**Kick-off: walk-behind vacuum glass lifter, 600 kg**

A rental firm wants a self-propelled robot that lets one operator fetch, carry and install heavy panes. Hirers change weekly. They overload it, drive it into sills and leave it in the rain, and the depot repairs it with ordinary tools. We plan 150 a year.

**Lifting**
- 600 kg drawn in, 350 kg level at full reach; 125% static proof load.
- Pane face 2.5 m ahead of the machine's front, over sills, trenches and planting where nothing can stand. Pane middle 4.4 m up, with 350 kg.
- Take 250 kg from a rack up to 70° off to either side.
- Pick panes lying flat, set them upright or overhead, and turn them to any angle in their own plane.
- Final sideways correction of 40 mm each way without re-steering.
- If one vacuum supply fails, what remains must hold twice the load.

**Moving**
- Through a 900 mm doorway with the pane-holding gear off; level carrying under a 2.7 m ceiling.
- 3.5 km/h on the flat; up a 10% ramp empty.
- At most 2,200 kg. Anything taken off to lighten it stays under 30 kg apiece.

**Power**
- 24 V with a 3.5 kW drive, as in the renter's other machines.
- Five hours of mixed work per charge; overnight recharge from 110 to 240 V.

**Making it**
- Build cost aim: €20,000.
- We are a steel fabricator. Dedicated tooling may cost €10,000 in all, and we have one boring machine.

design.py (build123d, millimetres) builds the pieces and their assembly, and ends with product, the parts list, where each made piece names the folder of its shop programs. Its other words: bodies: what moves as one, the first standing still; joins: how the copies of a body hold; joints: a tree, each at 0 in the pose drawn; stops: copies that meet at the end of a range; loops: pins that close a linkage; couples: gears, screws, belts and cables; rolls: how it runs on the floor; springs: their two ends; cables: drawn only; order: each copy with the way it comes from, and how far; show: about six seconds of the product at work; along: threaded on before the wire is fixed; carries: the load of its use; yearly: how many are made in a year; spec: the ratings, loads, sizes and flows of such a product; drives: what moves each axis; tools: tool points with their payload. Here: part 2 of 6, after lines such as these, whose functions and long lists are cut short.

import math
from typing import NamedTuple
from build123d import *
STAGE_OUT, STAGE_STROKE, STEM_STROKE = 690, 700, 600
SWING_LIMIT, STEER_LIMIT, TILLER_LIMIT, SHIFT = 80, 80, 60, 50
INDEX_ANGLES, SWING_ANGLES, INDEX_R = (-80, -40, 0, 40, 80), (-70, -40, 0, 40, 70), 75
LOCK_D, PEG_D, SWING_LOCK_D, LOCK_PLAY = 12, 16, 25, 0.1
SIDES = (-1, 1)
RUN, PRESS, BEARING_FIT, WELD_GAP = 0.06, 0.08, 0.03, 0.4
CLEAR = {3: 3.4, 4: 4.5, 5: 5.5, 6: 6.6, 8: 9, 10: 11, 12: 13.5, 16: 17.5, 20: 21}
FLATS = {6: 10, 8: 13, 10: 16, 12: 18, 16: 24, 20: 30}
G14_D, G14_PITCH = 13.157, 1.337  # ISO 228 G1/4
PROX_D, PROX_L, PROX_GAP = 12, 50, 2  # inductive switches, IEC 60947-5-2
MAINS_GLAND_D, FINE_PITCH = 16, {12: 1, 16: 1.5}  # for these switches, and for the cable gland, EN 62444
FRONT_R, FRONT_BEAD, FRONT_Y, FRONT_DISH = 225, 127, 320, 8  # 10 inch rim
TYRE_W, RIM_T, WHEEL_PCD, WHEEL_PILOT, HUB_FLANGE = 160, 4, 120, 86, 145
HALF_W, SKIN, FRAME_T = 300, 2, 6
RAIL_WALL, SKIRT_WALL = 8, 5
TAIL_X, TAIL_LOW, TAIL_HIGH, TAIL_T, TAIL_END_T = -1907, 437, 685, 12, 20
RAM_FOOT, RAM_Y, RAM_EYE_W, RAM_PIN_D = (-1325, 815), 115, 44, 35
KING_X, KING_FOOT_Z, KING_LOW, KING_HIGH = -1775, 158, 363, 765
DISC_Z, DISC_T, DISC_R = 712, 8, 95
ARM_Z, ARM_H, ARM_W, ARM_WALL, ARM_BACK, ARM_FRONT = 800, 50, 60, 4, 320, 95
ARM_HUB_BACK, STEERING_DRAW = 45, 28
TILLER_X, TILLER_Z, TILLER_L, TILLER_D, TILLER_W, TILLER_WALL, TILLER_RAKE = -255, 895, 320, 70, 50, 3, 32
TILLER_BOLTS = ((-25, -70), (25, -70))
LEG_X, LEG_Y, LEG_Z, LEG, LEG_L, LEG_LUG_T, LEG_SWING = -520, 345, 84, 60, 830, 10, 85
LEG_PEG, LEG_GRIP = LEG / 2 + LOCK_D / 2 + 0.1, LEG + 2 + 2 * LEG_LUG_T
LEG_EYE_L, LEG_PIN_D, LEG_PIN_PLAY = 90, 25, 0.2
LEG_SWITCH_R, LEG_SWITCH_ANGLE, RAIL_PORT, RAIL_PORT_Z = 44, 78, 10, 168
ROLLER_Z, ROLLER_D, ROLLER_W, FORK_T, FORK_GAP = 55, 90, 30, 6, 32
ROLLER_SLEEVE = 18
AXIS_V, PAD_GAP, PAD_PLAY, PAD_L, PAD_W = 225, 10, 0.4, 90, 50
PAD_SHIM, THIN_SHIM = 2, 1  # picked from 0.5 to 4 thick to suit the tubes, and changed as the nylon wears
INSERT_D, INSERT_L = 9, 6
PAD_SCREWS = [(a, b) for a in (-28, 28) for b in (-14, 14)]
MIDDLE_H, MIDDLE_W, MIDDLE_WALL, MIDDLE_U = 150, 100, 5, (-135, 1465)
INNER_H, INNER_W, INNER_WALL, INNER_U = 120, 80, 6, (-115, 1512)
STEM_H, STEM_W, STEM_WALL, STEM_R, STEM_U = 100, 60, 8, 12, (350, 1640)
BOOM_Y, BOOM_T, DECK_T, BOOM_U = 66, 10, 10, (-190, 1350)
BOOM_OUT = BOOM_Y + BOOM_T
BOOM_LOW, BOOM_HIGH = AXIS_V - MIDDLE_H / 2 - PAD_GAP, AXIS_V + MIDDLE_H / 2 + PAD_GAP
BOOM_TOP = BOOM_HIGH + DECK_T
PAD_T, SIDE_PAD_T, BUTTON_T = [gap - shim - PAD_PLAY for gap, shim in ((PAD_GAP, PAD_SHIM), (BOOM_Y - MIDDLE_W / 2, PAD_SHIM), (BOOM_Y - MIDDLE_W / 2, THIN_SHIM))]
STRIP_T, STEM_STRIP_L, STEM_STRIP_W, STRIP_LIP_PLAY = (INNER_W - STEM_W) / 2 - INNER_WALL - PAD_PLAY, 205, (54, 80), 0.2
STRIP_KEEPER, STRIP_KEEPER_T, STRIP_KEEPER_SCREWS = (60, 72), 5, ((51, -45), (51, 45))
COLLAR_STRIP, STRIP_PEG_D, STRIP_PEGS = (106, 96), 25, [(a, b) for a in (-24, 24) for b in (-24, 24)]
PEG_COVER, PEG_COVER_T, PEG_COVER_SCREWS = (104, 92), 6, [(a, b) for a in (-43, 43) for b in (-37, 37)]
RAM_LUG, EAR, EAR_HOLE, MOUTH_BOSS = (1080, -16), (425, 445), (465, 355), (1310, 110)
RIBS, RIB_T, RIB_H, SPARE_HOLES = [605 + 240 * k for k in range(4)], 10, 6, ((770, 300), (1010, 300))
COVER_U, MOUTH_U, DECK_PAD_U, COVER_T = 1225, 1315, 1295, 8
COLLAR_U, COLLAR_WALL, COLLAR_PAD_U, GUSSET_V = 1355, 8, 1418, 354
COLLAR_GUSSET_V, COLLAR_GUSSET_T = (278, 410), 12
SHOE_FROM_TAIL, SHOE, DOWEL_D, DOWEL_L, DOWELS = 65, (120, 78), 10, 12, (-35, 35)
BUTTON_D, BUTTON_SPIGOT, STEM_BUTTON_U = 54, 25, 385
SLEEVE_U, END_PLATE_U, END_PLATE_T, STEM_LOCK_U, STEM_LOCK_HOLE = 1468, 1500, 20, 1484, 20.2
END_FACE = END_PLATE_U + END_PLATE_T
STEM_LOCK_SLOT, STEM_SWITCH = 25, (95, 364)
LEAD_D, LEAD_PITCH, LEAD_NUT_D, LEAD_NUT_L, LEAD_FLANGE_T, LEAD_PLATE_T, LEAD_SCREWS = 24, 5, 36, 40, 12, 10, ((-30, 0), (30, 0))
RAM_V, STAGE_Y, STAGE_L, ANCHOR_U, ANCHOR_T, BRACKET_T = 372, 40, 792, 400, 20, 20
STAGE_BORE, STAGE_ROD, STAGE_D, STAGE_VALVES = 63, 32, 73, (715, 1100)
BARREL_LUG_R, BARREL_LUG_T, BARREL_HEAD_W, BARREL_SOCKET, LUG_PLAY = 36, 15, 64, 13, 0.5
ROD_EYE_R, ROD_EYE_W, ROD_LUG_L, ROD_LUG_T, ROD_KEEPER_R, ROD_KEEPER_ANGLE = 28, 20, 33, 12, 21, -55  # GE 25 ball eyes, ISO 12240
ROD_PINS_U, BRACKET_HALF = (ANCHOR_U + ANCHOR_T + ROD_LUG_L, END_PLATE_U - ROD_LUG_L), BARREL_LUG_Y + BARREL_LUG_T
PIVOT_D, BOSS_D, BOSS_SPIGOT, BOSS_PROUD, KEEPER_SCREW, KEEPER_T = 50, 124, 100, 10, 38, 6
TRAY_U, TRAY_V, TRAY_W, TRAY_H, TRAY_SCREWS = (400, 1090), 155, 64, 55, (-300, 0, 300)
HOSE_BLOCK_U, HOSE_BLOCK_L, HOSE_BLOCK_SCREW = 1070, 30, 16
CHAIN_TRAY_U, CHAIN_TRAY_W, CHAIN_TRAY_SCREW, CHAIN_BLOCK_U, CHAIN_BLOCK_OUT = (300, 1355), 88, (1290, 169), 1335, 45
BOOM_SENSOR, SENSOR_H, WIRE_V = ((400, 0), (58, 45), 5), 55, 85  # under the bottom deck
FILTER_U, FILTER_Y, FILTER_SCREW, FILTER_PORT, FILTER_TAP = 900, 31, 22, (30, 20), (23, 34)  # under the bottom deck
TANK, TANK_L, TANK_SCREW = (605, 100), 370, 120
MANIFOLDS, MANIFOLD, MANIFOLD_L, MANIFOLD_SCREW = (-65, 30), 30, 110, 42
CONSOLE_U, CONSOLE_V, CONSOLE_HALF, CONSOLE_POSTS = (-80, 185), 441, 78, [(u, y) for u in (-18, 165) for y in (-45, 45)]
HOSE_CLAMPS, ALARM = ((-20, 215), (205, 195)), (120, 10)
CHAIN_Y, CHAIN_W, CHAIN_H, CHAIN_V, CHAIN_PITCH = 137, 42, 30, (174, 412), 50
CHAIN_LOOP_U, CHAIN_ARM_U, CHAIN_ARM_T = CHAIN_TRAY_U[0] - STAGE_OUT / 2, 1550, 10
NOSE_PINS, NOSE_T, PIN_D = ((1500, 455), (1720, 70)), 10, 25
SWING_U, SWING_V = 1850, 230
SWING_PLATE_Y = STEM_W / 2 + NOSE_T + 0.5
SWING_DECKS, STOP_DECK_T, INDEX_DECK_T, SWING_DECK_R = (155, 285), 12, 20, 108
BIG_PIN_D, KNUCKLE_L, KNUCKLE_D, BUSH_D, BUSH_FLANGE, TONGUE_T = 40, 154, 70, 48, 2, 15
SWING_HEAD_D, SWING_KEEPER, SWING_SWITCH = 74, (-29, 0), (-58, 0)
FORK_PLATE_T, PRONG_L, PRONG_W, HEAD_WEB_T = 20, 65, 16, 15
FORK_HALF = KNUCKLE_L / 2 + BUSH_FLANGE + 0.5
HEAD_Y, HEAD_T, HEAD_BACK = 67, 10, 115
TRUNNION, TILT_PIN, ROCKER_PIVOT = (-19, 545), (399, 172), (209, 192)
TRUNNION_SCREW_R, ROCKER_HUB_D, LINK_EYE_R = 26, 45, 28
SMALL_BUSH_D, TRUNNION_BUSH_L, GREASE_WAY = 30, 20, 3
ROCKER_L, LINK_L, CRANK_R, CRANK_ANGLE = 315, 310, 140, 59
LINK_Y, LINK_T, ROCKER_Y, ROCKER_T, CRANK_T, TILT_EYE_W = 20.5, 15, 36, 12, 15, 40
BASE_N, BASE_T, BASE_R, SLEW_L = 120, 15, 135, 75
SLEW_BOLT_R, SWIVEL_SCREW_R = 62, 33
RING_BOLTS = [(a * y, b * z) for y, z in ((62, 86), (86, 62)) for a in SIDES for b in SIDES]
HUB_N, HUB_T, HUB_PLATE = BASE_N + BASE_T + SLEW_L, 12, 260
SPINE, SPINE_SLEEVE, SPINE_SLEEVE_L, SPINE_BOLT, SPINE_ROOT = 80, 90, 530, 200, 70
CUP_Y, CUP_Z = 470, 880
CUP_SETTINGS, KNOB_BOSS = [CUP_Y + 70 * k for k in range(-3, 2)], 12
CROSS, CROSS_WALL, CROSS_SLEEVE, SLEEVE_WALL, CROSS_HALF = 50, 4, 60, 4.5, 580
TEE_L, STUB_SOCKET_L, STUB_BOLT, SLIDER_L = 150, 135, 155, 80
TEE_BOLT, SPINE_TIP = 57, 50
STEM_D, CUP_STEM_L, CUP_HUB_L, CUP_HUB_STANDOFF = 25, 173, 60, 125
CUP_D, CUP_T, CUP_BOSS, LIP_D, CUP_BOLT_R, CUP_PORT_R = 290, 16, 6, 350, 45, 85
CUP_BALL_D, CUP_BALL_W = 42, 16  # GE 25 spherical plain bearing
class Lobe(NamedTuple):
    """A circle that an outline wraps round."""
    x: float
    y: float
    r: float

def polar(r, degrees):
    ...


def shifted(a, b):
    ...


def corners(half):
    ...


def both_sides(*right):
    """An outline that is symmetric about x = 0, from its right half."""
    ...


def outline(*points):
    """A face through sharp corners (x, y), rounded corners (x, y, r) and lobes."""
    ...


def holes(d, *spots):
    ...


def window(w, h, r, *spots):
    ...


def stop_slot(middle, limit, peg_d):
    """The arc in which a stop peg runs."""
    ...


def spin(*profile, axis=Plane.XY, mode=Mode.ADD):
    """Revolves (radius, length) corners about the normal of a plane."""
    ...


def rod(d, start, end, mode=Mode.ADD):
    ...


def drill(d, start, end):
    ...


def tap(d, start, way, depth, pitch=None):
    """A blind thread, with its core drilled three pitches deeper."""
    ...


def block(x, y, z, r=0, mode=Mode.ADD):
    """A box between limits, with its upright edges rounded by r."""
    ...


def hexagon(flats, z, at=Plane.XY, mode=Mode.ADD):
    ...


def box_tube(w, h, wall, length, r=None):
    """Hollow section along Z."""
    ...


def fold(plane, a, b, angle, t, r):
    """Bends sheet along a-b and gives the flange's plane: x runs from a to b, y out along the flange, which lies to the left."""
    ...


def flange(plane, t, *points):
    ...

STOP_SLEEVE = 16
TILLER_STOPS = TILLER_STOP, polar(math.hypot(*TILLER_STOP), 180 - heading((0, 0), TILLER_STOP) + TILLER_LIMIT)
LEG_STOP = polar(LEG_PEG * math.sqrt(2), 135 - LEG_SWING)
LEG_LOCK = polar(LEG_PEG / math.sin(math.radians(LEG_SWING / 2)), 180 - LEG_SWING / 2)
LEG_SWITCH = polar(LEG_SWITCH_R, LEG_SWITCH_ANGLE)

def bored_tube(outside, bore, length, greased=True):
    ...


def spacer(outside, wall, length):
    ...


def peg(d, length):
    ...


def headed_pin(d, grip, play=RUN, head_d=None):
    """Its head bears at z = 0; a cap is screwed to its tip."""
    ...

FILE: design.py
def make_steering_cap():
    """Under the arm's hub; its skirt keeps the rain off the top bearing."""
    height, seat = ARM_Z - KING_HIGH - 2, 12
    with BuildPart() as part:
        spin((36, 0), (50, 0), (50, height - 6), (44, height), (17.5, height), (17.5, seat + 1), (18.5, seat), (36, seat))
    return part.part


POST_D, GUIDE_D, POST_FOOT = 28, 36, DISC_Z + DISC_T + 2


def make_steering_peg():
    """Its tip runs in the disc's slot."""
    r, step = PEG_D / 2, POST_FOOT - DISC_Z
    with BuildPart() as part:
        spin((0, 0), (r - 1, 0), (r, 1), (r, step), (POST_D / 2, step), (POST_D / 2, ARM_Z - DISC_Z), (0, ARM_Z - DISC_Z))
    return part.part


def make_lock_guide():
    """Backs the steering lock down to the disc, also when the drive pushes one rear wheel against a sill."""
    return spacer(GUIDE_D, (GUIDE_D - PEG_D - 1) / 2, ARM_Z - POST_FOOT)


LOCK_BEND, LOCK_HANDLE, LOCK_RISE = 32, 35, 171


def make_steering_lock():
    with BuildPart() as part:
        with BuildLine(Plane.XZ):
            FilletPolyline((0, 0), (0, LOCK_RISE + LOCK_BEND), (-LOCK_BEND - LOCK_HANDLE, LOCK_RISE + LOCK_BEND), radius=LOCK_BEND)
        with BuildSketch():
            Circle(PEG_D / 2)
        sweep()
    return part.part


def make_lock_rest():
    """For driving, the steering lock is lifted and its handle is laid in this notch"""
    notch, half = TAIL_HIGH + TAIL_T + LOCK_RISE + LOCK_BEND + STEERING_DRAW + 0.5, 18
    with BuildPart() as part:
        with BuildSketch():
            add(outline(*both_sides((half, ARM_Z + 10), (half, notch + 4, 3))))
            with Locations((0, notch + PEG_D / 2)):
                SlotCenterToCenter(PEG_D, PEG_D + 1, 90, mode=Mode.SUBTRACT)
        extrude(amount=6)
    return part.part


def make_tiller_cheek():
    with BuildPart() as part:
        with BuildSketch():
            add(outline((-45, -90, 8), (45, -90, 8), Lobe(*TILLER_STOPS[0], 15), (-30, 50, 20), Lobe(*TILLER_STOPS[1], 15)))
            holes(12.3, (0, 0))
            holes(10.3, *TILLER_BOLTS, *TILLER_STOPS)
        extrude(amount=6)
    return part.part


TILLER_HEEL, TILLER_SCREWS, TILLER_PORT, TILLER_PORT_Z = 25, (20, 45), 18, 105


def make_tiller():
    with BuildPart() as part:
        box_tube(TILLER_D, TILLER_W, TILLER_WALL, TILLER_HEEL + TILLER_L)
        drill(ROLLER_SLEEVE + 0.25, (0, -TILLER_W, TILLER_HEEL), (0, TILLER_W, TILLER_HEEL))
        for below in TILLER_SCREWS:
            drill(CLEAR[8], (0, -TILLER_W, TILLER_HEEL + TILLER_L - below), (0, 0, TILLER_HEEL + TILLER_L - below))
        drill(TILLER_PORT, (0, 0, TILLER_HEEL + TILLER_PORT_Z), (TILLER_D, 0, TILLER_HEEL + TILLER_PORT_Z))  # cable way
    return part.part


def make_stop_sleeve():
    return spacer(STOP_SLEEVE, 2.5, ARM_W)


def make_tiller_sleeve():
    """Welded flush through both walls; it keeps the pivot bolt from crushing the tube"""
    return spacer(ROLLER_SLEEVE, 2.8, TILLER_W)


def make_friction_washer():
    return spacer(44, 15.5, (ARM_W - TILLER_W) / 2)


# ================================================================ stabilizers
def make_leg_lug():
    """Its edge lies flush with the front tyre, inside the stowed width."""
    root, edge = HALF_W - LEG_Y, FRONT_Y + TYRE_W / 2 - LEG_Y
    with BuildPart() as part:
        with BuildSketch():
            add(outline((-80, root), (80, root), (55, edge, 18), (-58, edge, 18)))
            holes(LEG_PIN_D, (0, 0))
            holes(LOCK_D + 0.3, LEG_STOP, LEG_LOCK)
            holes(PROX_D, LEG_SWITCH)  # the leg's eye covers the switch only when the leg is out
        extrude(amount=LEG_LUG_T)
    return part.part


def make_leg_peg():
    return peg(LOCK_D, LEG_GRIP)


def make_leg_rest():
    with BuildPart() as part:
        Box(40, LEG_Y - LEG / 2 - HALF_W, 40)
    return part.part


def make_leg():
    with BuildPart() as part:
        box_tube(LEG, LEG, 5, LEG / 2 + LEG_L - LEG_EYE_L)
    return part.part


def make_leg_eye():
    """The leg's solid root, butt welded to the tube; 4.8 kN on the roller puts 57 kN on each end of its pin."""
    with BuildPart() as part:
        block((-LEG / 2, LEG / 2), (-LEG / 2, LEG / 2), (0, LEG_EYE_L))
        drill(LEG_PIN_D, (-LEG, 0, LEG / 2), (LEG, 0, LEG / 2))
    return part.part


def make_leg_pin():
    return headed_pin(LEG_PIN_D, LEG_GRIP + 0.5, LEG_PIN_PLAY)


def make_roller_cheek():
    with BuildPart() as part:
        with BuildSketch():
            add(outline(*both_sides((35, 28, 20), (35, LEG_Z + LEG + 12, 4))))
            holes(12.3, (0, ROLLER_Z))
        extrude(amount=FORK_T)
    return part.part


def make_roller_roof():
    with BuildPart() as part:
        with BuildSketch():
            Rectangle(FORK_GAP, 64)
        extrude(amount=FORK_T)
    return part.part


def make_roller():
    r, bore = ROLLER_D / 2, (ROLLER_SLEEVE + 0.3) / 2
    with BuildPart() as part:
        spin((bore, 0), (r - 4, 0), (r, 4), (r, ROLLER_W - 4), (r - 4, ROLLER_W), (bore, ROLLER_W))
    return part.part


def make_roller_sleeve():
    return spacer(ROLLER_SLEEVE, 2.8, FORK_GAP)


def lock_pin(d, length, lead=(1.5, 2)):
    """Its tip narrows by so much over such a length."""
    r = d / 2
    with BuildPart() as part:
        spin((0, 22), (r + 5, 22), (r + 7, 20), (r + 7, 0), (r, 0), (r, lead[1] - length), (r - lead[0], -length), (0, -length))
    return part.part


def make_leg_lock():
    return lock_pin(LOCK_D, LEG_GRIP)


# ================================================================ outer boom
def pad_holes(u, across=False):
    return [(u + b, AXIS_V + a) if across else (u + a, AXIS_V + b) for a, b in PAD_SCREWS]


TRAY_MIDDLE, TRAY_SCREW_V = sum(TRAY_U) / 2, TRAY_V + TRAY_H + 10


def make_boom_plate():
    top = BOOM_TOP + 4
    with BuildPart() as part:
        with BuildSketch():
            add(outline((BOOM_U[0], top, 6), (BOOM_U[0], 200, 30), (-150, 50, 90), Lobe(0, 0, 105), (165, 75, 150), (935, 75, 150), Lobe(*RAM_LUG, 44), (1175, 108, 90),
                        (1265, 108, 20), (1285, 88, 15), (BOOM_U[1], 88, 15), (BOOM_U[1], top, 6), (535, top, 50), Lobe(*EAR, 40), (325, top, 50)))
            holes(BOSS_SPIGOT + WELD_GAP, (0, 0))
            holes(60 + WELD_GAP, RAM_LUG)
            holes(30 + WELD_GAP, EAR)
            holes(CLEAR[8], *pad_holes(COVER_U), *pad_holes(MOUTH_U, True))
            holes(16, EAR_HOLE)
            holes(20, MOUTH_BOSS)
            holes(6, *[(TRAY_MIDDLE + u, TRAY_SCREW_V) for u in TRAY_SCREWS], CHAIN_TRAY_SCREW, *[(u, v + 30) for u, v in HOSE_CLAMPS])
            holes(8, *[(TANK[0] + s * TANK_SCREW, TANK[1]) for s in SIDES], *SPARE_HOLES)
        extrude(amount=BOOM_T)
    return part.part


def boom_deck(*threads):
    with BuildPart() as part:
        with BuildSketch():
            add(outline(*[(u, y) for y, u in both_sides((BOOM_Y, BOOM_U[0] + 5), (BOOM_Y, BOOM_U[1]))]))
            holes(CLEAR[8], *[(DECK_PAD_U + b, a) for a, b in PAD_SCREWS])
            for d, spots in threads:
                holes(d, *spots)
        extrude(amount=DECK_T)
    return part.part


def make_boom_top():
    return boom_deck((6, [ALARM, *CONSOLE_POSTS, *[(u + MANIFOLD_SCREW_U, s * MANIFOLD_SCREW) for u in MANIFOLDS for s in SIDES]]))


def make_boom_bottom():
    middle, half, thread = BOOM_SENSOR
    return boom_deck((thread, [shifted(middle, c) for c in corners(half)]), (6, [(FILTER_U, a + b) for a, b in corners((FILTER_Y, FILTER_SCREW))]))


def make_boom_rib():
    """Low enough for the first stage's barrel, which sinks with the laden boom."""
    with BuildPart() as part:
        Box(RIB_T, RIB_H, 2 * BOOM_Y)
    return part.part


def make_mouth_boss():
    return spacer(36, 8, 10)


def make_boom_end():
    with BuildPart() as part:
        with BuildSketch():
            add(outline(*both_sides((BOOM_Y, BOOM_LOW), (BOOM_Y, BOOM_HIGH))))
            holes(12, (0, BOOM_LOW + 14))  # drain
            holes(32, (0, AXIS_V))  # with both stages in, a 19 mm socket reaches the hand stage's screw here
        extrude(amount=6)
    return part.part


def make_anchor_plate():
    with BuildPart() as part:
        with BuildSketch():
            add(outline(*both_sides((BOOM_Y, BOOM_TOP), (BOOM_Y, RAM_V + ROD_LUG_L + 5))))
        extrude(amount=ANCHOR_T)
    return part.part


ROD_KEEPER, ROD_GRIP = polar(ROD_KEEPER_R, ROD_KEEPER_ANGLE), ROD_EYE_W + 2 * (LUG_PLAY + ROD_LUG_T)


def make_rod_lug():
    """Two of them take the ball eye of a stage's rod"""
    with BuildPart() as part:
        with BuildSketch():
            add(outline(Lobe(0, 0, ROD_EYE_R), (-ROD_LUG_L, -ROD_EYE_R - 4), (-ROD_LUG_L, ROD_EYE_R + 4)))
            holes(PIN_D, (0, 0))
            holes(6, ROD_KEEPER)
        extrude(amount=ROD_LUG_T)
    return part.part


def make_rod_pin():
    """A screw through its head keeps it in; at the anchor the key reaches that through the hole in the boom's ear"""
    r, head = (PIN_D - RUN) / 2, ROD_KEEPER_R + 6
    with BuildPart() as part:
        spin((0, 5), (head - 1, 5), (head, 4), (head, 0), (r, 0), (r, 1 - ROD_GRIP), (r - 1, -ROD_GRIP), (0, -ROD_GRIP))
        drill(CLEAR[6], (ROD_KEEPER_R, 0, 0), (ROD_KEEPER_R, 0, 5))
    return part.part


def make_lifting_bar():
    return peg(30, 2 * BOOM_OUT + 4)


def make_pivot_boss():
    r, spigot, outer, top = PIVOT_D / 2, BOSS_SPIGOT / 2, BOSS_D / 2, BOOM_T + BOSS_PROUD
    with BuildPart() as part:
        spin((r + 1, 0), (spigot - 1, 0), (spigot, 1), (spigot, BOOM_T), (outer, BOOM_T), (outer, top - 2), (outer - 2, top), (r + 1, top), (r, top - 1), (r, 1))
        for s in SIDES:
            drill(8, (s * KEEPER_SCREW, 0, top), (s * KEEPER_SCREW, 0, 0))
    return part.part


def make_pivot_pin():
    r, length = (PIVOT_D - RUN) / 2, 2 * (BOOM_OUT + BOSS_PROUD)
    with BuildPart() as part:
        spin((0, 0), (r - 1, 0), (r, 1), (r, length - 1), (r - 1, length), (0, length))
        tap(10, (0, 0, 0), (0, 0, 1), 20)
        tap(10, (0, 0, length), (0, 0, -1), 20)
    return part.part


def make_keeper():
    with BuildPart() as part:
        with BuildSketch():
            add(outline(Lobe(KEEPER_SCREW, 0, 14), Lobe(0, 1, 30), Lobe(-KEEPER_SCREW, 0, 14), Lobe(0, -1, 30)))
            holes(CLEAR[10], (0, 0))
            holes(CLEAR[8], (-KEEPER_SCREW, 0), (KEEPER_SCREW, 0))
        extrude(amount=KEEPER_T)
    return part.part


RAM_GRIP = 2 * RAM_Y + RAM_EYE_W + 1


def make_ram_pin():
    return headed_pin(RAM_PIN_D, RAM_GRIP)


def nylon_pad(length, width, t, *drilled):
    """It hangs under z = 0."""
    with BuildPart() as part:
        Box(length, width, t, align=(Align.CENTER, Align.CENTER, Align.MAX))
        for d, spots in drilled:
            with Locations(*spots):
                Hole(d / 2)
    return part.part


def shim(length, width, t, d, spots):
    with BuildPart() as part:
        with BuildSketch():
            RectangleRounded(length, width, 2)
            holes(d, *spots)
        extrude(amount=t)
    return part.part


def make_wear_pad():
    return nylon_pad(PAD_L, PAD_W, PAD_T, (INSERT_D, PAD_SCREWS))


def make_side_pad():
    return nylon_pad(PAD_L, PAD_W, SIDE_PAD_T, (INSERT_D, PAD_SCREWS))


def make_pad_shim():
    return shim(PAD_L - 2, PAD_W - 2, PAD_SHIM, CLEAR[8], PAD_SCREWS)


def make_collar_strip():
    """As high as the inner boom's flat, so that it takes the twist; four pegs pass right through it, and take 6 kN of drag at 17 MPa"""
    return nylon_pad(*COLLAR_STRIP, STRIP_T, (STRIP_PEG_D, STRIP_PEGS))


def make_strip_shim():
    return shim(*COLLAR_STRIP, THIN_SHIM, STRIP_PEG_D + 1, STRIP_PEGS)


def make_strip_peg():
    """Of nylon, so it ends flush with the strip's face and wears with it"""
    (r, tip), seat = [(STRIP_PEG_D + over) / 2 for over in (0.1, -0.3)], COLLAR_WALL + MIDDLE_WALL
    length = seat + THIN_SHIM + STRIP_T
    return turned((0, 0), (r, 0), (r, 1 - seat), (tip, -seat), (tip, -length), (0, -length))


def make_peg_cover():
    with BuildPart() as part:
        with BuildSketch():
            RectangleRounded(*PEG_COVER, 8)
            holes(CLEAR[6], *PEG_COVER_SCREWS)
        extrude(amount=PEG_COVER_T)
    return part.part


STRIP_LIP = END_FACE - INNER_U[1] - STRIP_LIP_PLAY, INNER_WALL - STRIP_LIP_PLAY


def stem_strip(width, *drilled):
    """Faced to suit the gap; its lip is shut in between the inner boom's end, at x = 0, and the keepers, and its nose lies in their notch"""
    (length, high), half = STRIP_LIP, (-width / 2, width / 2)
    nose = length + STRIP_KEEPER_T
    with BuildPart() as part:
        block((nose - STEM_STRIP_L, nose), half, (-STRIP_T, 0))
        block((0, length), half, (0, high))
        for d, x in drilled:
            drill(d, (x, 0, 0), (x, 0, -STRIP_T))
    return part.part


def make_stem_strip():
    return stem_strip(STEM_STRIP_W[0])


def make_stem_side_strip():
    """As high as the stem's flat; the pair takes 3.3 kN m of twist at 17 MPa."""
    return stem_strip(STEM_STRIP_W[1], (22, STEM_LOCK_U - INNER_U[1]))


def make_strip_keeper():
    """One half of a frame round the stem, notched for the strips' noses"""
    (a, b), joint = STRIP_KEEPER, 0.5
    side, top = [size / 2 - INNER_WALL + STRIP_LIP_PLAY for size in (INNER_W, INNER_H)]
    narrow, wide = [width / 2 + STRIP_LIP_PLAY for width in STEM_STRIP_W]
    corner = [(narrow, top), (narrow, top - 5), (side - 3, top - 10), (side - 3, wide), (side, wide)]
    with BuildPart() as part:
        with BuildSketch():
            add(outline((joint, -b), (a, -b, 12), (a, b, 12), (joint, b), (joint, top), *corner, *[(x, -y) for x, y in corner[::-1]], (joint, -top)))
            holes(CLEAR[6], *STRIP_KEEPER_SCREWS)
        extrude(amount=STRIP_KEEPER_T)
    return part.part


def make_tail_shoe():
    """As wide as the section's flat, so that it bears beside the webs; it lies on two dowels"""
    with BuildPart() as part:
        Box(*SHOE, PAD_T, align=(Align.CENTER, Align.CENTER, Align.MIN))
        with Locations(*[(u, 0, PAD_T) for u in DOWELS]):
            Hole(DOWEL_D / 2 + 0.1)
    return part.part


def make_shoe_shim():
    return shim(*SHOE, PAD_SHIM, DOWEL_D + 0.5, [(u, 0) for u in DOWELS])


def wear_button(t):
    r, spigot = BUTTON_D / 2, (BUTTON_SPIGOT + 0.1) / 2
    with BuildPart() as part:
        spin((0, t), (r - 1.5, t), (r, t - 1.5), (r, 0), (spigot, 0), (spigot, -4), (spigot - 0.8, -4.8), (0, -4.8))
    return part.part


def make_wear_button():
    return wear_button(BUTTON_T)


def make_thin_button():
    return wear_button(STRIP_T)


def make_button_shim():
    return spacer(BUTTON_D, (BUTTON_D - BUTTON_SPIGOT - 1) / 2, THIN_SHIM)


def make_pad_cover():
    with BuildPart() as part:
        with BuildSketch():
            RectangleRounded(PAD_L + 10, PAD_L, 8)
            holes(CLEAR[8], *PAD_SCREWS)
        extrude(amount=COVER_T)
    return part.part


def tray(ends, top, screws, width, block_at):
    """A channel between two ends; its back has this top line. Z = 0 lies on the boom's side; Y is up."""
    wall, radius, length = 2, 2, ends[1] - ends[0]
    bend = wall + radius
    with BuildPart() as part:
        with BuildSketch():
            add(outline((ends[0], bend), (ends[1], bend), *[(x, y, 4) for x, y in top]))
            holes(CLEAR[6], *[(u, TRAY_SCREW_V - TRAY_V) for u in TRAY_SCREWS], *screws)
        extrude(amount=wall)
        bottom = fold(Plane.XY, (ends[1], bend), (ends[0], bend), 90, wall, radius)
        flange(bottom, wall, (0, 0), (length, 0), (length, width - 2 * bend), (0, width - 2 * bend))
        for s in SIDES:
            drill(CLEAR[6], (block_at[0], 0, block_at[1] + s * HOSE_BLOCK_SCREW), (block_at[0], wall, block_at[1] + s * HOSE_BLOCK_SCREW))
        outer = fold(bottom, (0, width - 2 * bend), (length, width - 2 * bend), 90, wall, radius)
        flange(outer, wall, (0, 0), (length, 0), (length, TRAY_H - bend, 4), (0, TRAY_H - bend, 4))
    return part.part


def make_hose_tray():
    ends = [u - TRAY_MIDDLE for u in TRAY_U]
    return tray(ends, [(x, TRAY_H + 20) for x in ends[::-1]], [], TRAY_W, (HOSE_BLOCK_U - TRAY_MIDDLE, TRAY_W / 2))


def make_chain_tray():
    """On the left, so its X runs back; the chain lies beside the hose sleeve, and the back steps down under the pad cover"""
    back, front, step, screw = [TRAY_MIDDLE - u for u in (*CHAIN_TRAY_U, COVER_U - 60, CHAIN_TRAY_SCREW[0])]
    high, low = TRAY_H + 20, AXIS_V - PAD_L / 2 - 2 - TRAY_V
    return tray((front, back), [(back, high), (step, high), (step, low), (front, low)], [(screw, CHAIN_TRAY_SCREW[1] - TRAY_V)], CHAIN_TRAY_W, (TRAY_MIDDLE - CHAIN_BLOCK_U, CHAIN_BLOCK_OUT))


SUPPLY_Y, GAUGE_Y, SWITCH_Y, GALLERY_D, GALLERY_U, GALLERY_V, MANIFOLD_SCREW_U = -36, -10, 30, 8, 8, 14, -10
GALLERY_ENDS = {-1: SUPPLY_Y, 1: GAUGE_Y}


def make_vacuum_manifold():
    """One for each circuit, with two ways, all G1/4: the right one leads from the pump's coupling to the tank, the left one from the cups to their gauge and switch."""
    half = MANIFOLD_L / 2
    with BuildPart() as part:
        Box(MANIFOLD + 10, MANIFOLD_L, MANIFOLD, align=(Align.CENTER, Align.CENTER, Align.MIN))
        for s, end in GALLERY_ENDS.items():
            drill(GALLERY_D, (GALLERY_U, s * half, GALLERY_V), (GALLERY_U, end, GALLERY_V))
            tap(G14_D, (GALLERY_U, s * half, GALLERY_V), (0, -s, 0), 11, G14_PITCH)
            drill(CLEAR[6], (MANIFOLD_SCREW_U, s * MANIFOLD_SCREW, 0), (MANIFOLD_SCREW_U, s * MANIFOLD_SCREW, MANIFOLD))
        for y in (SUPPLY_Y, GAUGE_Y, SWITCH_Y):
            tap(G14_D, (GALLERY_U, y, MANIFOLD), (0, 0, -1), 11, G14_PITCH)
    return part.part


def make_console():
    wall, radius, length = 2, 2, CONSOLE_U[1] - CONSOLE_U[0]
    half = CONSOLE_HALF - wall - radius
    with BuildPart() as part:
        with BuildSketch():
            add(outline(*[(u, y) for y, u in both_sides((half, CONSOLE_U[0]), (half, CONSOLE_U[1]))]))
            holes(CLEAR[6], *CONSOLE_POSTS)
        extrude(amount=wall)
        for s in SIDES:
            skirt = fold(Plane.XY, *[(u, s * half) for u in CONSOLE_U[::s]], -90, wall, radius)
            flange(skirt, wall, (0, 0), (length, 0), (length - 10, 48, 10), (10, 48, 10))
    return part.part


def make_console_post():
    return spacer(14, 3.5, CONSOLE_V - BOOM_TOP)


# ================================================================ sliding sections; Z runs along the boom, X down
def tail_seats(h, w):
    """Dowels for a shoe on top and one below, and a button in each side"""
    for u in DOWELS:
        drill(DOWEL_D, (-h, 0, SHOE_FROM_TAIL + u), (h, 0, SHOE_FROM_TAIL + u))
    drill(BUTTON_SPIGOT, (0, -w, SHOE_FROM_TAIL), (0, w, SHOE_FROM_TAIL))


COLLAR_MIDDLE = (COLLAR_U + MIDDLE_U[1]) / 2


def make_middle_boom():
    pad, strip = COLLAR_PAD_U - MIDDLE_U[0], COLLAR_MIDDLE - MIDDLE_U[0]
    with BuildPart() as part:
        box_tube(MIDDLE_H, MIDDLE_W, MIDDLE_WALL, MIDDLE_U[1] - MIDDLE_U[0])
        tail_seats(MIDDLE_H, MIDDLE_W)
        for along, across in PAD_SCREWS:
            drill(CLEAR[8], (-MIDDLE_H, across, pad + along), (MIDDLE_H, across, pad + along))
        for along, across in STRIP_PEGS:
            drill(STRIP_PEG_D, (across, -MIDDLE_W, strip + along), (across, MIDDLE_W, strip + along))
    return part.part


def collar_strap(length, width, *drilled):
    """Lies on the tube between the collar's cheeks; the welds take up the tube's tolerance."""
    with BuildPart() as part:
        with BuildSketch():
            Rectangle(length, width - WELD_GAP)
            for spot in drilled:
                holes(CLEAR[8], spot)
        extrude(amount=COLLAR_WALL)
    return part.part


COLLAR_TOP, COLLAR_Y = AXIS_V + MIDDLE_H / 2 + COLLAR_WALL, MIDDLE_W / 2 + COLLAR_WALL


def make_middle_collar():
    """One of two cheeks."""
    with BuildPart() as part:
        with BuildSketch():
            Rectangle(MIDDLE_U[1] - COLLAR_U, MIDDLE_H + 2 * COLLAR_WALL)
            holes(STRIP_PEG_D, *STRIP_PEGS)
            holes(6, *PEG_COVER_SCREWS)
        extrude(amount=COLLAR_WALL)
    return part.part


def make_collar_gusset():
    """Laps a cheek, and backs the barrel bracket to above the cylinders' line."""
    (low, high), face, front = COLLAR_GUSSET_V, COLLAR_U + BRACKET_T, MIDDLE_U[1] - 5
    with BuildPart() as part:
        with BuildSketch():
            add(outline((face, low), (front, low), (front, COLLAR_TOP), (face + 10, high), (face, high)))
        extrude(amount=COLLAR_GUSSET_T)
    return part.part


def make_middle_strap():
    return collar_strap(MIDDLE_U[1] - COLLAR_U, MIDDLE_W, *[(COLLAR_PAD_U - COLLAR_MIDDLE + a, b) for a, b in PAD_SCREWS])


def make_barrel_bracket():
    """Straddles the collar; the second stage's rod swings in its slot, and the rod's eye goes in through it."""
    low, leg = COLLAR_GUSSET_V[0], COLLAR_Y + WELD_GAP / 2
    with BuildPart() as part:
        with BuildSketch():
            add(outline(*both_sides((leg, COLLAR_TOP), (leg, low), (COLLAR_Y + COLLAR_GUSSET_T + 4, low), (BRACKET_HALF, RAM_V - BARREL_LUG_R - 6, 10), (BRACKET_HALF, RAM_V + BARREL_LUG_R + 12, 10))))
            with Locations((STAGE_Y, RAM_V)):
                SlotOverall(2 * ROD_EYE_R + 4, STAGE_ROD + 4, 90, mode=Mode.SUBTRACT)
        extrude(amount=BRACKET_T)
    return part.part


def make_barrel_lug():
    """Three of them carry the two barrels"""
    with BuildPart() as part:
        with BuildSketch():
            add(outline(Lobe(0, 0, BARREL_LUG_R), (BARREL_LUG_R, -BARREL_LUG_R), (BARREL_LUG_R, BARREL_LUG_R)))
            holes(PIN_D, (0, 0))
            holes(6, *TRUNNION_SCREWS)
        extrude(amount=BARREL_LUG_T)
    return part.part


def make_barrel_pin():
    """From the right, through the first barrel's eye and the middle lug into the second barrel's socket"""
    return flanged_pin(BRACKET_HALF + BARREL_LUG_T / 2 + BARREL_SOCKET)


def make_barrel_stub():
    """From the left into the second barrel's other socket"""
    return flanged_pin(BARREL_LUG_T + BARREL_SOCKET)


def make_inner_boom():
    lock = STEM_LOCK_U - INNER_U[0]
    with BuildPart() as part:
        box_tube(INNER_H, INNER_W, INNER_WALL, INNER_U[1] - INNER_U[0])
        tail_seats(INNER_H, INNER_W)
        drill(STEM_LOCK_HOLE, (0, -INNER_W, lock), (0, INNER_W, lock))
    return part.part


def make_inner_collar():
    """One of two cheeks; it rises as a gusset to the end plate."""
    low, high = [AXIS_V + s * (INNER_H / 2 + COLLAR_WALL) for s in SIDES]
    with BuildPart() as part:
        with BuildSketch():
            add(outline((SLEEVE_U, low), (END_PLATE_U, low), (END_PLATE_U, GUSSET_V), (END_PLATE_U - 8, GUSSET_V), (SLEEVE_U, high + 15)))
            holes(STEM_LOCK_HOLE, (STEM_LOCK_U, AXIS_V))
        extrude(amount=COLLAR_WALL)
    return part.part


def make_inner_strap():
    return collar_strap(END_PLATE_U - SLEEVE_U, INNER_W)


CHAIN_SCREWS = [(CHAIN_Y + y, CHAIN_V[1] - 32) for y in (-11, 11)]
CHAIN_REST = CHAIN_Y + CHAIN_W / 2 + 3, CHAIN_V[1] - CHAIN_H / 2 - 1

def make_end_plate():
    """Takes the lugs of the second stage's rod; the drag chain slides over its ear when the stem is drawn out."""
    top, lug = RAM_V + ROD_LUG_L + 3, ROD_GRIP / 2 + 14
    with BuildPart() as part:
        with BuildSketch():
            add(outline((-62, 140, 15), (62, 140, 15), (62, 330, 15), (CHAIN_REST[0], 365, 10), (*CHAIN_REST, 6), (CHAIN_Y - CHAIN_W, CHAIN_REST[1], 15), (STAGE_Y + lug, top, 15), (STAGE_Y - lug, top, 15),
                        (-62, GUSSET_V, 15)))
            window(INNER_W + WELD_GAP, INNER_H + WELD_GAP, 2 * INNER_WALL, (0, AXIS_V))
            holes(6, *[(s * y, AXIS_V + v) for y, v in STRIP_KEEPER_SCREWS for s in SIDES])
        extrude(amount=END_PLATE_T)
    return part.part


def tail_plate(h, w, bore, screw_d):
    with BuildPart() as part:
        with BuildSketch():
            RectangleRounded(h - 4, w - 4, 10)
            holes(bore, (0, 0))
            holes(screw_d, *LEAD_SCREWS)
        extrude(amount=LEAD_PLATE_T)
    return part.part


def make_screw_plate():
    """Closes the inner boom's tail and takes the lead screw's bearing"""
    return tail_plate(INNER_H, INNER_W, LEAD_D, CLEAR[8])


def make_nut_plate():
    """Closes the stem's tail and takes the lead screw's nut"""
    return tail_plate(STEM_H, STEM_W, LEAD_NUT_D + 0.5, 8)


STEM_HOLES = (0, STEM_STROKE / 2, STEM_STROKE)


def make_stem():
    """The section that is wound out by hand and pinned; its slots leave weight and twist to the strips, so the pin stays free"""
    lock, buttons = STEM_LOCK_U - STEM_U[0], STEM_BUTTON_U - STEM_U[0]
    with BuildPart() as part:
        box_tube(STEM_H, STEM_W, STEM_WALL, STEM_U[1] - STEM_U[0], STEM_R)
        with BuildSketch(Plane.XZ), Locations(*[(0, lock - out) for out in STEM_HOLES]):
            SlotOverall(STEM_LOCK_SLOT, STEM_LOCK_HOLE)
        extrude(amount=STEM_W, both=True, mode=Mode.SUBTRACT)
        drill(BUTTON_SPIGOT, (-STEM_H, 0, buttons), (STEM_H, 0, buttons))
        drill(BUTTON_SPIGOT, (0, -STEM_W, buttons), (0, STEM_W, buttons))
    return part.part


def make_chain_arm():
    """Carries the drag chain's moving end on the stem, so that the head's hoses go out with all three stages"""
    root = STEM_W / 2 + NOSE_T
    with BuildPart() as part:
        with BuildSketch():
            add(outline((root, 290), (CHAIN_REST[0], 355, 10), (*CHAIN_REST, 6), (2 * CHAIN_Y - CHAIN_REST[0], CHAIN_REST[1], 6), (root, 345)))
            holes(6, *CHAIN_SCREWS)
            holes(PROX_D, STEM_SWITCH)  # the switch faces the end plate while the stem is in
        extrude(amount=CHAIN_ARM_T)
    return part.part


def make_nose_plate():
    with BuildPart() as part:
        with BuildSketch():
            add(outline((1550, 165, 10), Lobe(*NOSE_PINS[1], 32), (1690, 330, 60), Lobe(*NOSE_PINS[0], 32), (1550, 415, 15)))
            holes(PIN_D, *NOSE_PINS)
        extrude(amount=NOSE_T)
    return part.part


# ================================================================ swing bracket and head
def make_swing_plate():
    low, high, step, nose = SWING_DECKS[0] + STOP_DECK_T, SWING_DECKS[1], SWING_U - 78, SWING_U - 12
    with BuildPart() as part:
        with BuildSketch():
            add(outline((1585, 190, 30), Lobe(*NOSE_PINS[1], 40), (step, 150), (step, low), (nose, low), (nose, high), (step, high), (step, 305), (1660, 425, 120),
                        Lobe(*NOSE_PINS[0], 36), (1565, 405, 30)))
            holes(PIN_D, *NOSE_PINS)
            holes(6, *[shifted(HEAD_VALVE, c) for c in corners(HEAD_VALVE_SCREWS)])
        extrude(amount=NOSE_T)
    return part.part


HEAD_VALVE, HEAD_VALVE_SCREWS = (1650, 205), (26, 16)


def swing_deck():
    add(outline((-77.5, -80, 6), Lobe(0, 0, SWING_DECK_R), (-77.5, 80, 6)))
    holes(KNUCKLE_D + WELD_GAP, (0, 0))


def make_index_deck():
    with BuildPart() as part:
        with BuildSketch():
            swing_deck()
            holes(SWING_LOCK_D, *[polar(INDEX_R, a) for a in SWING_ANGLES])
        extrude(amount=INDEX_DECK_T)
    return part.part


def make_stop_deck():
    with BuildPart() as part:
        with BuildSketch():
            swing_deck()
            stop_slot(0, SWING_LIMIT, PIN_D)
            holes(PROX_D, SWING_SWITCH)
        extrude(amount=STOP_DECK_T)
    return part.part


def make_knuckle_tube():
    return bored_tube(KNUCKLE_D, BUSH_D, KNUCKLE_L)


NOSE_GRIP, KNUCKLE_GRIP = 2 * (SWING_PLATE_Y + NOSE_T) + 0.5, 2 * (FORK_HALF + TONGUE_T) + 0.5
FORK_OUT = FORK_HALF + FORK_PLATE_T
SWING_GRIP = 2 * FORK_OUT + 0.5
ROCKER_GRIP, EYE_GRIP, CRANK_GRIP = 2 * (HEAD_Y + HEAD_T) + 0.5, 2 * (ROCKER_Y + ROCKER_T) + 0.5, 2 * (LINK_Y + LINK_T) + 0.5


def make_nose_pin():
    return headed_pin(PIN_D, NOSE_GRIP)


def make_knuckle_pin():
    return headed_pin(BIG_PIN_D, KNUCKLE_GRIP)


def make_swing_pin():
    """It hangs on its head, which a screw keeps from turning."""
    with BuildPart() as part:
        add(headed_pin(BIG_PIN_D, SWING_GRIP, head_d=SWING_HEAD_D))
        drill(CLEAR[8], (*SWING_KEEPER, 0), (*SWING_KEEPER, 5))
    return part.part


def make_rocker_pin():
    return headed_pin(PIN_D, ROCKER_GRIP)


def make_eye_pin():
    return headed_pin(PIN_D, EYE_GRIP)


def make_crank_pin():
    return headed_pin(PIN_D, CRANK_GRIP)


LOCK_TONGUES = SWING_DECKS[1] - 1 - TONGUE_T, SWING_DECKS[0] + STOP_DECK_T + 1
STOP_GRIP, SWING_LOCK_LEAD = LOCK_TONGUES[1] + TONGUE_T - SWING_V + FORK_OUT + 0.5, (2.5, 10)


def make_stop_pin():
    """Runs in the stop deck's slot, in double shear"""
    return headed_pin(PIN_D, STOP_GRIP)


def make_swing_lock():
    """In double shear in reamed holes, into which its taper draws the head: it holds 5.3 kN m with the boom raised and the laden head swung right round."""
    return lock_pin(SWING_LOCK_D - LOCK_PLAY, SWING_V + FORK_OUT - LOCK_TONGUES[0] + SWING_LOCK_LEAD[1], SWING_LOCK_LEAD)


def make_lock_tongue():
    """One takes the swing lock under the index deck, one the stop pin over the stop deck"""
    with BuildPart() as part:
        with BuildSketch():
            add(outline(Lobe(INDEX_R, 0, 26), (HEAD_BACK - 4, -50), (HEAD_BACK - 4, 50)))
            holes(SWING_LOCK_D, (INDEX_R, 0))
        extrude(amount=TONGUE_T)
    return part.part


def tongue():
    """Welded across the web, and along its prongs to both cheeks; the rocker swings between the prongs."""
    front, tip, prong = HEAD_BACK + 6, HEAD_BACK + PRONG_L, HEAD_Y - PRONG_W
    half = [(HEAD_BACK - 25, HEAD_Y), (tip, HEAD_Y), (tip, prong, 10), (front, prong, 3)]
    add(outline(Lobe(0, 0, 45), *[(x, -y, *r) for x, y, *r in half], *half[::-1]))
    holes(BIG_PIN_D, (0, 0))
    holes(SWING_LOCK_D, (INDEX_R, 0))


def make_upper_tongue():
    """The laden head hangs on it: 7.4 kN and the 34.5 kN pull of the overhang give 160 MPa at the cheeks."""
    with BuildPart() as part:
        with BuildSketch():
            tongue()
            holes(8, SWING_KEEPER)
        extrude(amount=FORK_PLATE_T)
    return part.part


def make_lower_tongue():
    """Its tail covers the swing switch while the head stands straight"""
    tail, half = SWING_SWITCH[0] - 10, 10
    with BuildPart() as part:
        with BuildSketch():
            add(outline((tail, -half, 4), (0, -half), (0, half), (tail, half, 4)))
            tongue()
        extrude(amount=FORK_PLATE_T)
    return part.part


PIN_SWITCH_X, PIN_SWITCH_H, PIN_SWITCH_PROUD = INDEX_R + (SWING_LOCK_D - LOCK_PLAY) / 2 + 7 + PROX_GAP, 12, 4


def make_switch_plate():
    """Stands on the upper tongue; its switch faces the swing lock's head while that is home"""
    with BuildPart() as part:
        with BuildSketch():
            add(outline(*both_sides((20, 0), (20, 24, 8))))
            holes(PROX_D, (0, PIN_SWITCH_H))
        extrude(amount=NOSE_T)
    return part.part


def make_head_web():
    with BuildPart() as part:
        with BuildSketch():
            Rectangle(2 * HEAD_Y, 2 * FORK_HALF)
        extrude(amount=HEAD_WEB_T)
    return part.part


TRUNNION_SCREWS = [polar(TRUNNION_SCREW_R, 45 + 90 * k) for k in range(4)]


def make_head_cheek():
    low, back = SWING_V - FORK_OUT, HEAD_BACK - 12
    with BuildPart() as part:
        with BuildSketch():
            add(outline((back, low, 6), (250, low, 80), (320, 118, 80), Lobe(*TILT_PIN, 55), (350, 318, 70), Lobe(*TRUNNION, 45), (back, 345, 40)))
            holes(KNUCKLE_D + WELD_GAP, TILT_PIN)
            holes(PIN_D, ROCKER_PIVOT)
            holes(PIN_D, TRUNNION)
            holes(6, *[shifted(TRUNNION, s) for s in TRUNNION_SCREWS])
            holes(54, (278, 215))
        extrude(amount=HEAD_T)
    return part.part


PIN_FLANGE_T = 8


def flanged_pin(length):
    r = (PIN_D - RUN) / 2
    with BuildPart() as part:
        spin((0, PIN_FLANGE_T), (35, PIN_FLANGE_T), (36, PIN_FLANGE_T - 1), (36, 0), (r, 0), (r, 1 - length), (r - 1, -length), (0, -length))
        with Locations(*[(x, y, PIN_FLANGE_T) for x, y in TRUNNION_SCREWS]):
            Hole(CLEAR[6] / 2, PIN_FLANGE_T)
    return part.part


def make_trunnion_pin():
    """Grease goes through it to the floor of the socket, and comes out along the bush."""
    length = HEAD_T + TRUNNION_BUSH_L
    with BuildPart() as part:
        add(flanged_pin(length))
        tap(6, (0, 0, PIN_FLANGE_T), (0, 0, -1), 8)
        drill(5, (0, 0, 0), (0, 0, -length))
    return part.part


def make_rocker_plate():
    with BuildPart() as part:
        with BuildSketch():
            add(outline(Lobe(0, 0, 32), (ROCKER_L * 0.7, -62, 150), Lobe(ROCKER_L, 0, 30), (ROCKER_L / 2, 20, 400)))
            holes(ROCKER_HUB_D + WELD_GAP, (0, 0))
            holes(PIN_D, (ROCKER_L, 0))
            holes(36, (ROCKER_L * 0.66, -15))
        extrude(amount=ROCKER_T)
    return part.part


def make_rocker_hub():
    return bored_tube(ROCKER_HUB_D, SMALL_BUSH_D, 2 * HEAD_Y - 1)


LINK_ENDS = {-1: 0, 1: LINK_L}


def make_tilt_link():
    with BuildPart() as part:
        with BuildSketch():
            add(outline(Lobe(0, 0, LINK_EYE_R), (LINK_L * 0.42, 22, 220), Lobe(LINK_L, 0, LINK_EYE_R), (LINK_L * 0.42, 86, 260)))
            holes(SMALL_BUSH_D, (0, 0), (LINK_L, 0))
        extrude(amount=LINK_T)
        for s, x in LINK_ENDS.items():  # a grease nipple in each eye
            drill(6, (x, 0, LINK_T / 2), (x + s * (LINK_EYE_R + 1), 0, LINK_T / 2))
    return part.part


def make_tilt_ear():
    with BuildPart() as part:
        with BuildSketch():
            add(outline(Lobe(0, 0, 46), (BASE_N - 25, -95, 15), (BASE_N, -95), (BASE_N, 190, 60), Lobe(78, 215, 34)))
            holes(BIG_PIN_D, (0, 0))
            holes(44, polar(CRANK_R, CRANK_ANGLE))
            holes(24, (78, 210), (55, -30))
        extrude(amount=TONGUE_T)
    return part.part


def make_crank_lug():
    with BuildPart() as part:
        with BuildSketch():
            add(outline((BASE_N, 55), (BASE_N, BASE_R - 3), Lobe(*polar(CRANK_R, CRANK_ANGLE), 28)))
            holes(PIN_D, polar(CRANK_R, CRANK_ANGLE))
        extrude(amount=CRANK_T)
    return part.part


SLEW_BOLTS = [polar(SLEW_BOLT_R, 30 * s + 180 * k + a) for k in (0, 1) for s in SIDES for a in (0, 20 * s)]
SWIVEL_SCREWS = [polar(SWIVEL_SCREW_R, 180 * k) for k in (0, 1)]


def make_tilt_base():
    with BuildPart() as part:
        with BuildSketch():
            Circle(BASE_R)
            holes(50, (0, 0))
            holes(CLEAR[10], *SLEW_BOLTS)
            holes(6, *SWIVEL_SCREWS)
        extrude(amount=BASE_T)
    return part.part


# ================================================================ cup frame
def make_hub_plate():
    with BuildPart() as part:
        with BuildSketch():
            RectangleRounded(HUB_PLATE, HUB_PLATE, 30)
            holes(CLEAR[10], *RING_BOLTS)
            with BuildSketch(mode=Mode.SUBTRACT):  # two flats drive the swivel
                Circle(20.2)
                Rectangle(34.4, 50, mode=Mode.INTERSECT)
        extrude(amount=HUB_T)
    return part.part


SPINE_PORT, SPINE_PORT_Z = 25, 25


def make_spine_sleeve():
    middle = SPINE_SLEEVE_L / 2
    with BuildPart() as part:
        box_tube(SPINE_SLEEVE, SPINE_SLEEVE, SLEEVE_WALL, SPINE_SLEEVE_L)
        drill(45, (0, 0, middle), (-SPINE_SLEEVE, 0, middle))
        for s in SIDES:
            drill(12.2, (0, -SPINE_SLEEVE, middle + s * SPINE_BOLT), (0, SPINE_SLEEVE, middle + s * SPINE_BOLT))
            drill(SPINE_PORT, (0, 0, middle + s * SPINE_PORT_Z), (SPINE_SLEEVE, 0, middle + s * SPINE_PORT_Z))  # hose ways
    return part.part


def cross_tube(size, wall, length, bolt, settings=()):
    with BuildPart() as part:
        box_tube(size, size, wall, length)
        drill(10.2, (-size, 0, bolt), (size, 0, bolt))
        for along in settings:  # a cup's knob screw goes through one of these, and presses on the far wall
            drill(CLEAR[10], (0, 0, along), (-size, 0, along))
    return part.part


def make_stub_socket():
    return cross_tube(CROSS_SLEEVE, SLEEVE_WALL, STUB_SOCKET_L, STUB_BOLT - SPINE_SLEEVE / 2)


def make_stub_arm():
    root = SPINE_SLEEVE / 2 + 5
    return cross_tube(CROSS, CROSS_WALL, CROSS_HALF - root, STUB_BOLT - root, [y - root for y in CUP_SETTINGS])


def make_tee_sleeve():
    return cross_tube(CROSS_SLEEVE, SLEEVE_WALL, TEE_L, TEE_L / 2 + TEE_BOLT)


def make_cross_arm():
    return cross_tube(CROSS, CROSS_WALL, 2 * CROSS_HALF, CROSS_HALF + TEE_BOLT, [CROSS_HALF + s * y for y in CUP_SETTINGS for s in SIDES])


TEE_WINDOW, TEE_WINDOW_R = CROSS_SLEEVE + 0.3, 2 * SLEEVE_WALL


def make_half_spine():
    """The tee sleeve passes through both side walls, and is welded all round to each."""
    with BuildPart() as part:
        box_tube(SPINE, SPINE, 4, CUP_Z + SPINE_TIP - SPINE_ROOT)
        drill(12.2, (0, -SPINE, SPINE_BOLT - SPINE_ROOT), (0, SPINE, SPINE_BOLT - SPINE_ROOT))
        with BuildSketch(Plane.XZ), Locations((0, CUP_Z - SPINE_ROOT)):
            RectangleRounded(TEE_WINDOW, TEE_WINDOW, TEE_WINDOW_R)
        extrude(amount=SPINE, both=True, mode=Mode.SUBTRACT)
    return part.part


def make_cup_slider():
    with BuildPart() as part:
        box_tube(CROSS_SLEEVE, CROSS_SLEEVE, SLEEVE_WALL, SLIDER_L)
        drill(CLEAR[10], (0, 0, SLIDER_L / 2), (-CROSS_SLEEVE, 0, SLIDER_L / 2))
    return part.part


def make_knob_boss():
    return spacer(22, 6, KNOB_BOSS)


SPRING_SEAT, CUP_GUIDE = 70, CUP_STEM_L - CUP_HUB_STANDOFF - 8
SPRING_D, SPRING_WIRE, SPRING_FREE = 38, 4, 66


def make_cup_stem():
    r, length = (STEM_D - 0.1) / 2, CUP_HUB_STANDOFF + CUP_GUIDE
    with BuildPart() as part:
        spin((0, 0), (19, 0), (20, 1), (20, SPRING_SEAT), (r, SPRING_SEAT), (r, length - 1), (r - 1, length), (0, length))
        tap(10, (0, 0, length), (0, 0, -1), 20)
    return part.part


def make_cup_spring():
    return spacer(SPRING_D, SPRING_WIRE, CUP_HUB_STANDOFF - SPRING_SEAT)


def make_cup_hub():
    """Rocks 4 degrees on its ball, which slides on the stem against the spring; the cap on the stem's tip lies in its counterbore."""
    seat, web, face = (CUP_BALL_D - BEARING_FIT) / 2, STEM_D / 2 + 3, CUP_HUB_L
    with BuildPart() as part:
        spin((seat + 0.8, 0), (26, 0), (27, 1), (27, face - 8), (56, face - 8), (57, face - 7), (57, face), (22, face), (22, CUP_GUIDE), (web, CUP_GUIDE),
             (web, CUP_BALL_W + 5), (web + 2, CUP_BALL_W + 3), (web + 2, CUP_BALL_W), (seat, CUP_BALL_W), (seat, 0.8))
        with Locations((0, 0, face)), PolarLocations(CUP_BOLT_R, 4, 45):
            Hole(CLEAR[6] / 2, 8)
    return part.part


def make_cup_plate():
    r = CUP_D / 2
    with BuildPart() as part:
        spin((0, 0), (58, 0), (58 + CUP_BOSS, CUP_BOSS), (r - 2, CUP_BOSS), (r, CUP_BOSS + 2), (r, CUP_T), (0, CUP_T))
        for k in range(4):
            tap(6, (*polar(CUP_BOLT_R, 45 + 90 * k), 0), (0, 0, 1), 9.5)
        drill(G14_D, (CUP_PORT_R, 0, 0), (CUP_PORT_R, 0, CUP_T))
    return part.part


SEAL_FACE, LIP_PROUD = 6, 8
LIP_FACE = CUP_T + SEAL_FACE + LIP_PROUD
SEAL_SECTION = ((CUP_D / 2, CUP_BOSS + 2), (CUP_D / 2 + 5, CUP_BOSS + 2), (CUP_D / 2 + 7, CUP_BOSS + 6), (LIP_D / 2, LIP_FACE - 1.5), (LIP_D / 2, LIP_FACE), (LIP_D / 2 - 4, LIP_FACE),
                (CUP_D / 2 + 4, CUP_T + 2), (CUP_D / 2 - 2, CUP_T + 2), (CUP_D / 2 - 4, CUP_T + SEAL_FACE), (CUP_PORT_R + 16, CUP_T + SEAL_FACE), (CUP_PORT_R + 15, CUP_T), (CUP_D / 2, CUP_T))


def seal_channels():
    """Six ways across the friction ring, by which the vacuum reaches the lip"""
    section = Plane.YZ.offset(CUP_PORT_R + 10) * outline(*both_sides((2.5, CUP_T + 2), (4, CUP_T + SEAL_FACE + 1)))
    channel = Solid.extrude(section, (CUP_D / 2 - CUP_PORT_R - 10, 0, 0))
    return [Rot(0, 0, 60 * k) * channel for k in range(6)]


def make_cup_seal():
    """As moulded: the lip meets the pane first, and the vacuum folds it back until the friction ring bears; 5.2 kN at -60 kPa."""
    with BuildPart() as part:
        spin(*SEAL_SECTION)
        add(seal_channels(), mode=Mode.SUBTRACT)
    return part.part


# ================================================================ standard fasteners
def socket_screw(d, length):  # ISO 4762
    head = {5: 8.5, 6: 10, 8: 13, 10: 16, 12: 18, 16: 24}[d] / 2
    with BuildPart() as part:
        spin((0, d), (head - d / 12, d), (head, 0.9 * d), (head, 0), (d / 2, 0), (d / 2, 0.6 - length), (d / 2 - 0.6, -length), (0, -length))
        hexagon({5: 4, 6: 5, 8: 6, 10: 8, 12: 10, 16: 14}[d], (0.45 * d, d), mode=Mode.SUBTRACT)
    return part.part


def button_screw(d, length):  # ISO 7380
    head, high = 0.875 * d, 0.55 * d
    with BuildPart() as part:
        spin((0, high), (0.36 * d, high), (0.9 * head, 0.4 * high), (head, 0.15 * high), (head, 0), (d / 2, 0), (d / 2, 0.6 - length), (d / 2 - 0.6, -length), (0, -length))
        hexagon({3: 1.7, 5: 3, 6: 3.6, 8: 4.8, 10: 6}[d], (0.35 * high, high), mode=Mode.SUBTRACT)
    return part.part


def hex_bolt(d, length):  # ISO 4017
    with BuildPart() as part:
        hexagon(FLATS[d], (0, {8: 5.3, 10: 6.4, 12: 7.5, 16: 10, 20: 12.5}[d]))
        spin((0, 0), (d / 2, 0), (d / 2, 0.6 - length), (d / 2 - 0.6, -length), (0, -length))
    return part.part


def lock_nut(d):  # ISO 7040
    body, top = {10: (8.4, 11.4), 12: (10.8, 14.4), 16: (14.8, 19.6), 20: (18, 24)}[d]
    with BuildPart() as part:
        hexagon(FLATS[d], (0, body))
        spin((0, body), (0.47 * FLATS[d], body), (0.4 * FLATS[d], top), (0, top))
        drill(d, (0, 0, 0), (0, 0, top))
    return part.part


WASHERS = {6: (6.4, 12, 1.6), 16: (17, 30, 3)}  # ISO 7089: bore, outside, thickness


def washer(d):
    bore, outside, thickness = WASHERS[d]
    return spacer(outside, (outside - bore) / 2, thickness)


def make_dowel():  # ISO 2338
    r = DOWEL_D / 2
    return turned((0, 0), (r - 1, 0), (r, 1), (r, DOWEL_L - 1), (r - 1, DOWEL_L), (0, DOWEL_L))


NIPPLE_THREAD = 6


def make_grease_nipple():  # DIN 71412 A
    with BuildPart() as part:
        spin((0, -NIPPLE_THREAD), (3, -NIPPLE_THREAD), (3, 3), (2.2, 5), (3.25, 7.5), (2, 10), (0, 10))
        hexagon(7, (0, 3))
    return part.part


def make_stem_lock():
    """Ball lock pin; the two balls that keep it in are not drawn"""
    return turned((0, 42), (6, 42), (6, 36), (20, 36), (20, 30), (13, 26), (13, 0), (9.95, 0), (9.95, -114), (8, -117), (0, -117))


def threaded_rod(length):
    with BuildPart() as part:
        rod(16, (0, 0, 0), (0, 0, -length))
    return part.part


def make_pad_insert():
    return turned((4, 0), (INSERT_D / 2, 0), (INSERT_D / 2, -INSERT_L), (4, -INSERT_L))


def grommet(hole, wall):
    r = hole / 2
    return turned((r - 1.5, 2), (r + 2.5, 2), (r + 2.5, 0), (r, 0), (r, -wall), (r + 0.7, -wall), (r, -wall - 1.5), (r - 1.5, -wall - 1.5))


def make_tiller_grommet():
    return grommet(TILLER_PORT, 3)


def make_rail_grommet():
    return grommet(RAIL_PORT, RAIL_WALL)


MAINS_GLAND_L, MAINS_GLAND_THREAD = 25, 8


def make_mains_gland():
    """Its cap nut closes a seal and a cord grip on the lead"""
    with BuildPart() as part:
        spin((0, -MAINS_GLAND_THREAD), (MAINS_GLAND_D / 2, -MAINS_GLAND_THREAD), (MAINS_GLAND_D / 2, 3.5), (7.6, 3.5), (7.6, 5.5), (10.6, 5.5), (10.6, 19), (7.6, MAINS_GLAND_L), (0, MAINS_GLAND_L))
        hexagon(19, (0, 3.5))
        drill(10, (0, 0, -MAINS_GLAND_THREAD), (0, 0, MAINS_GLAND_L))
    return part.part
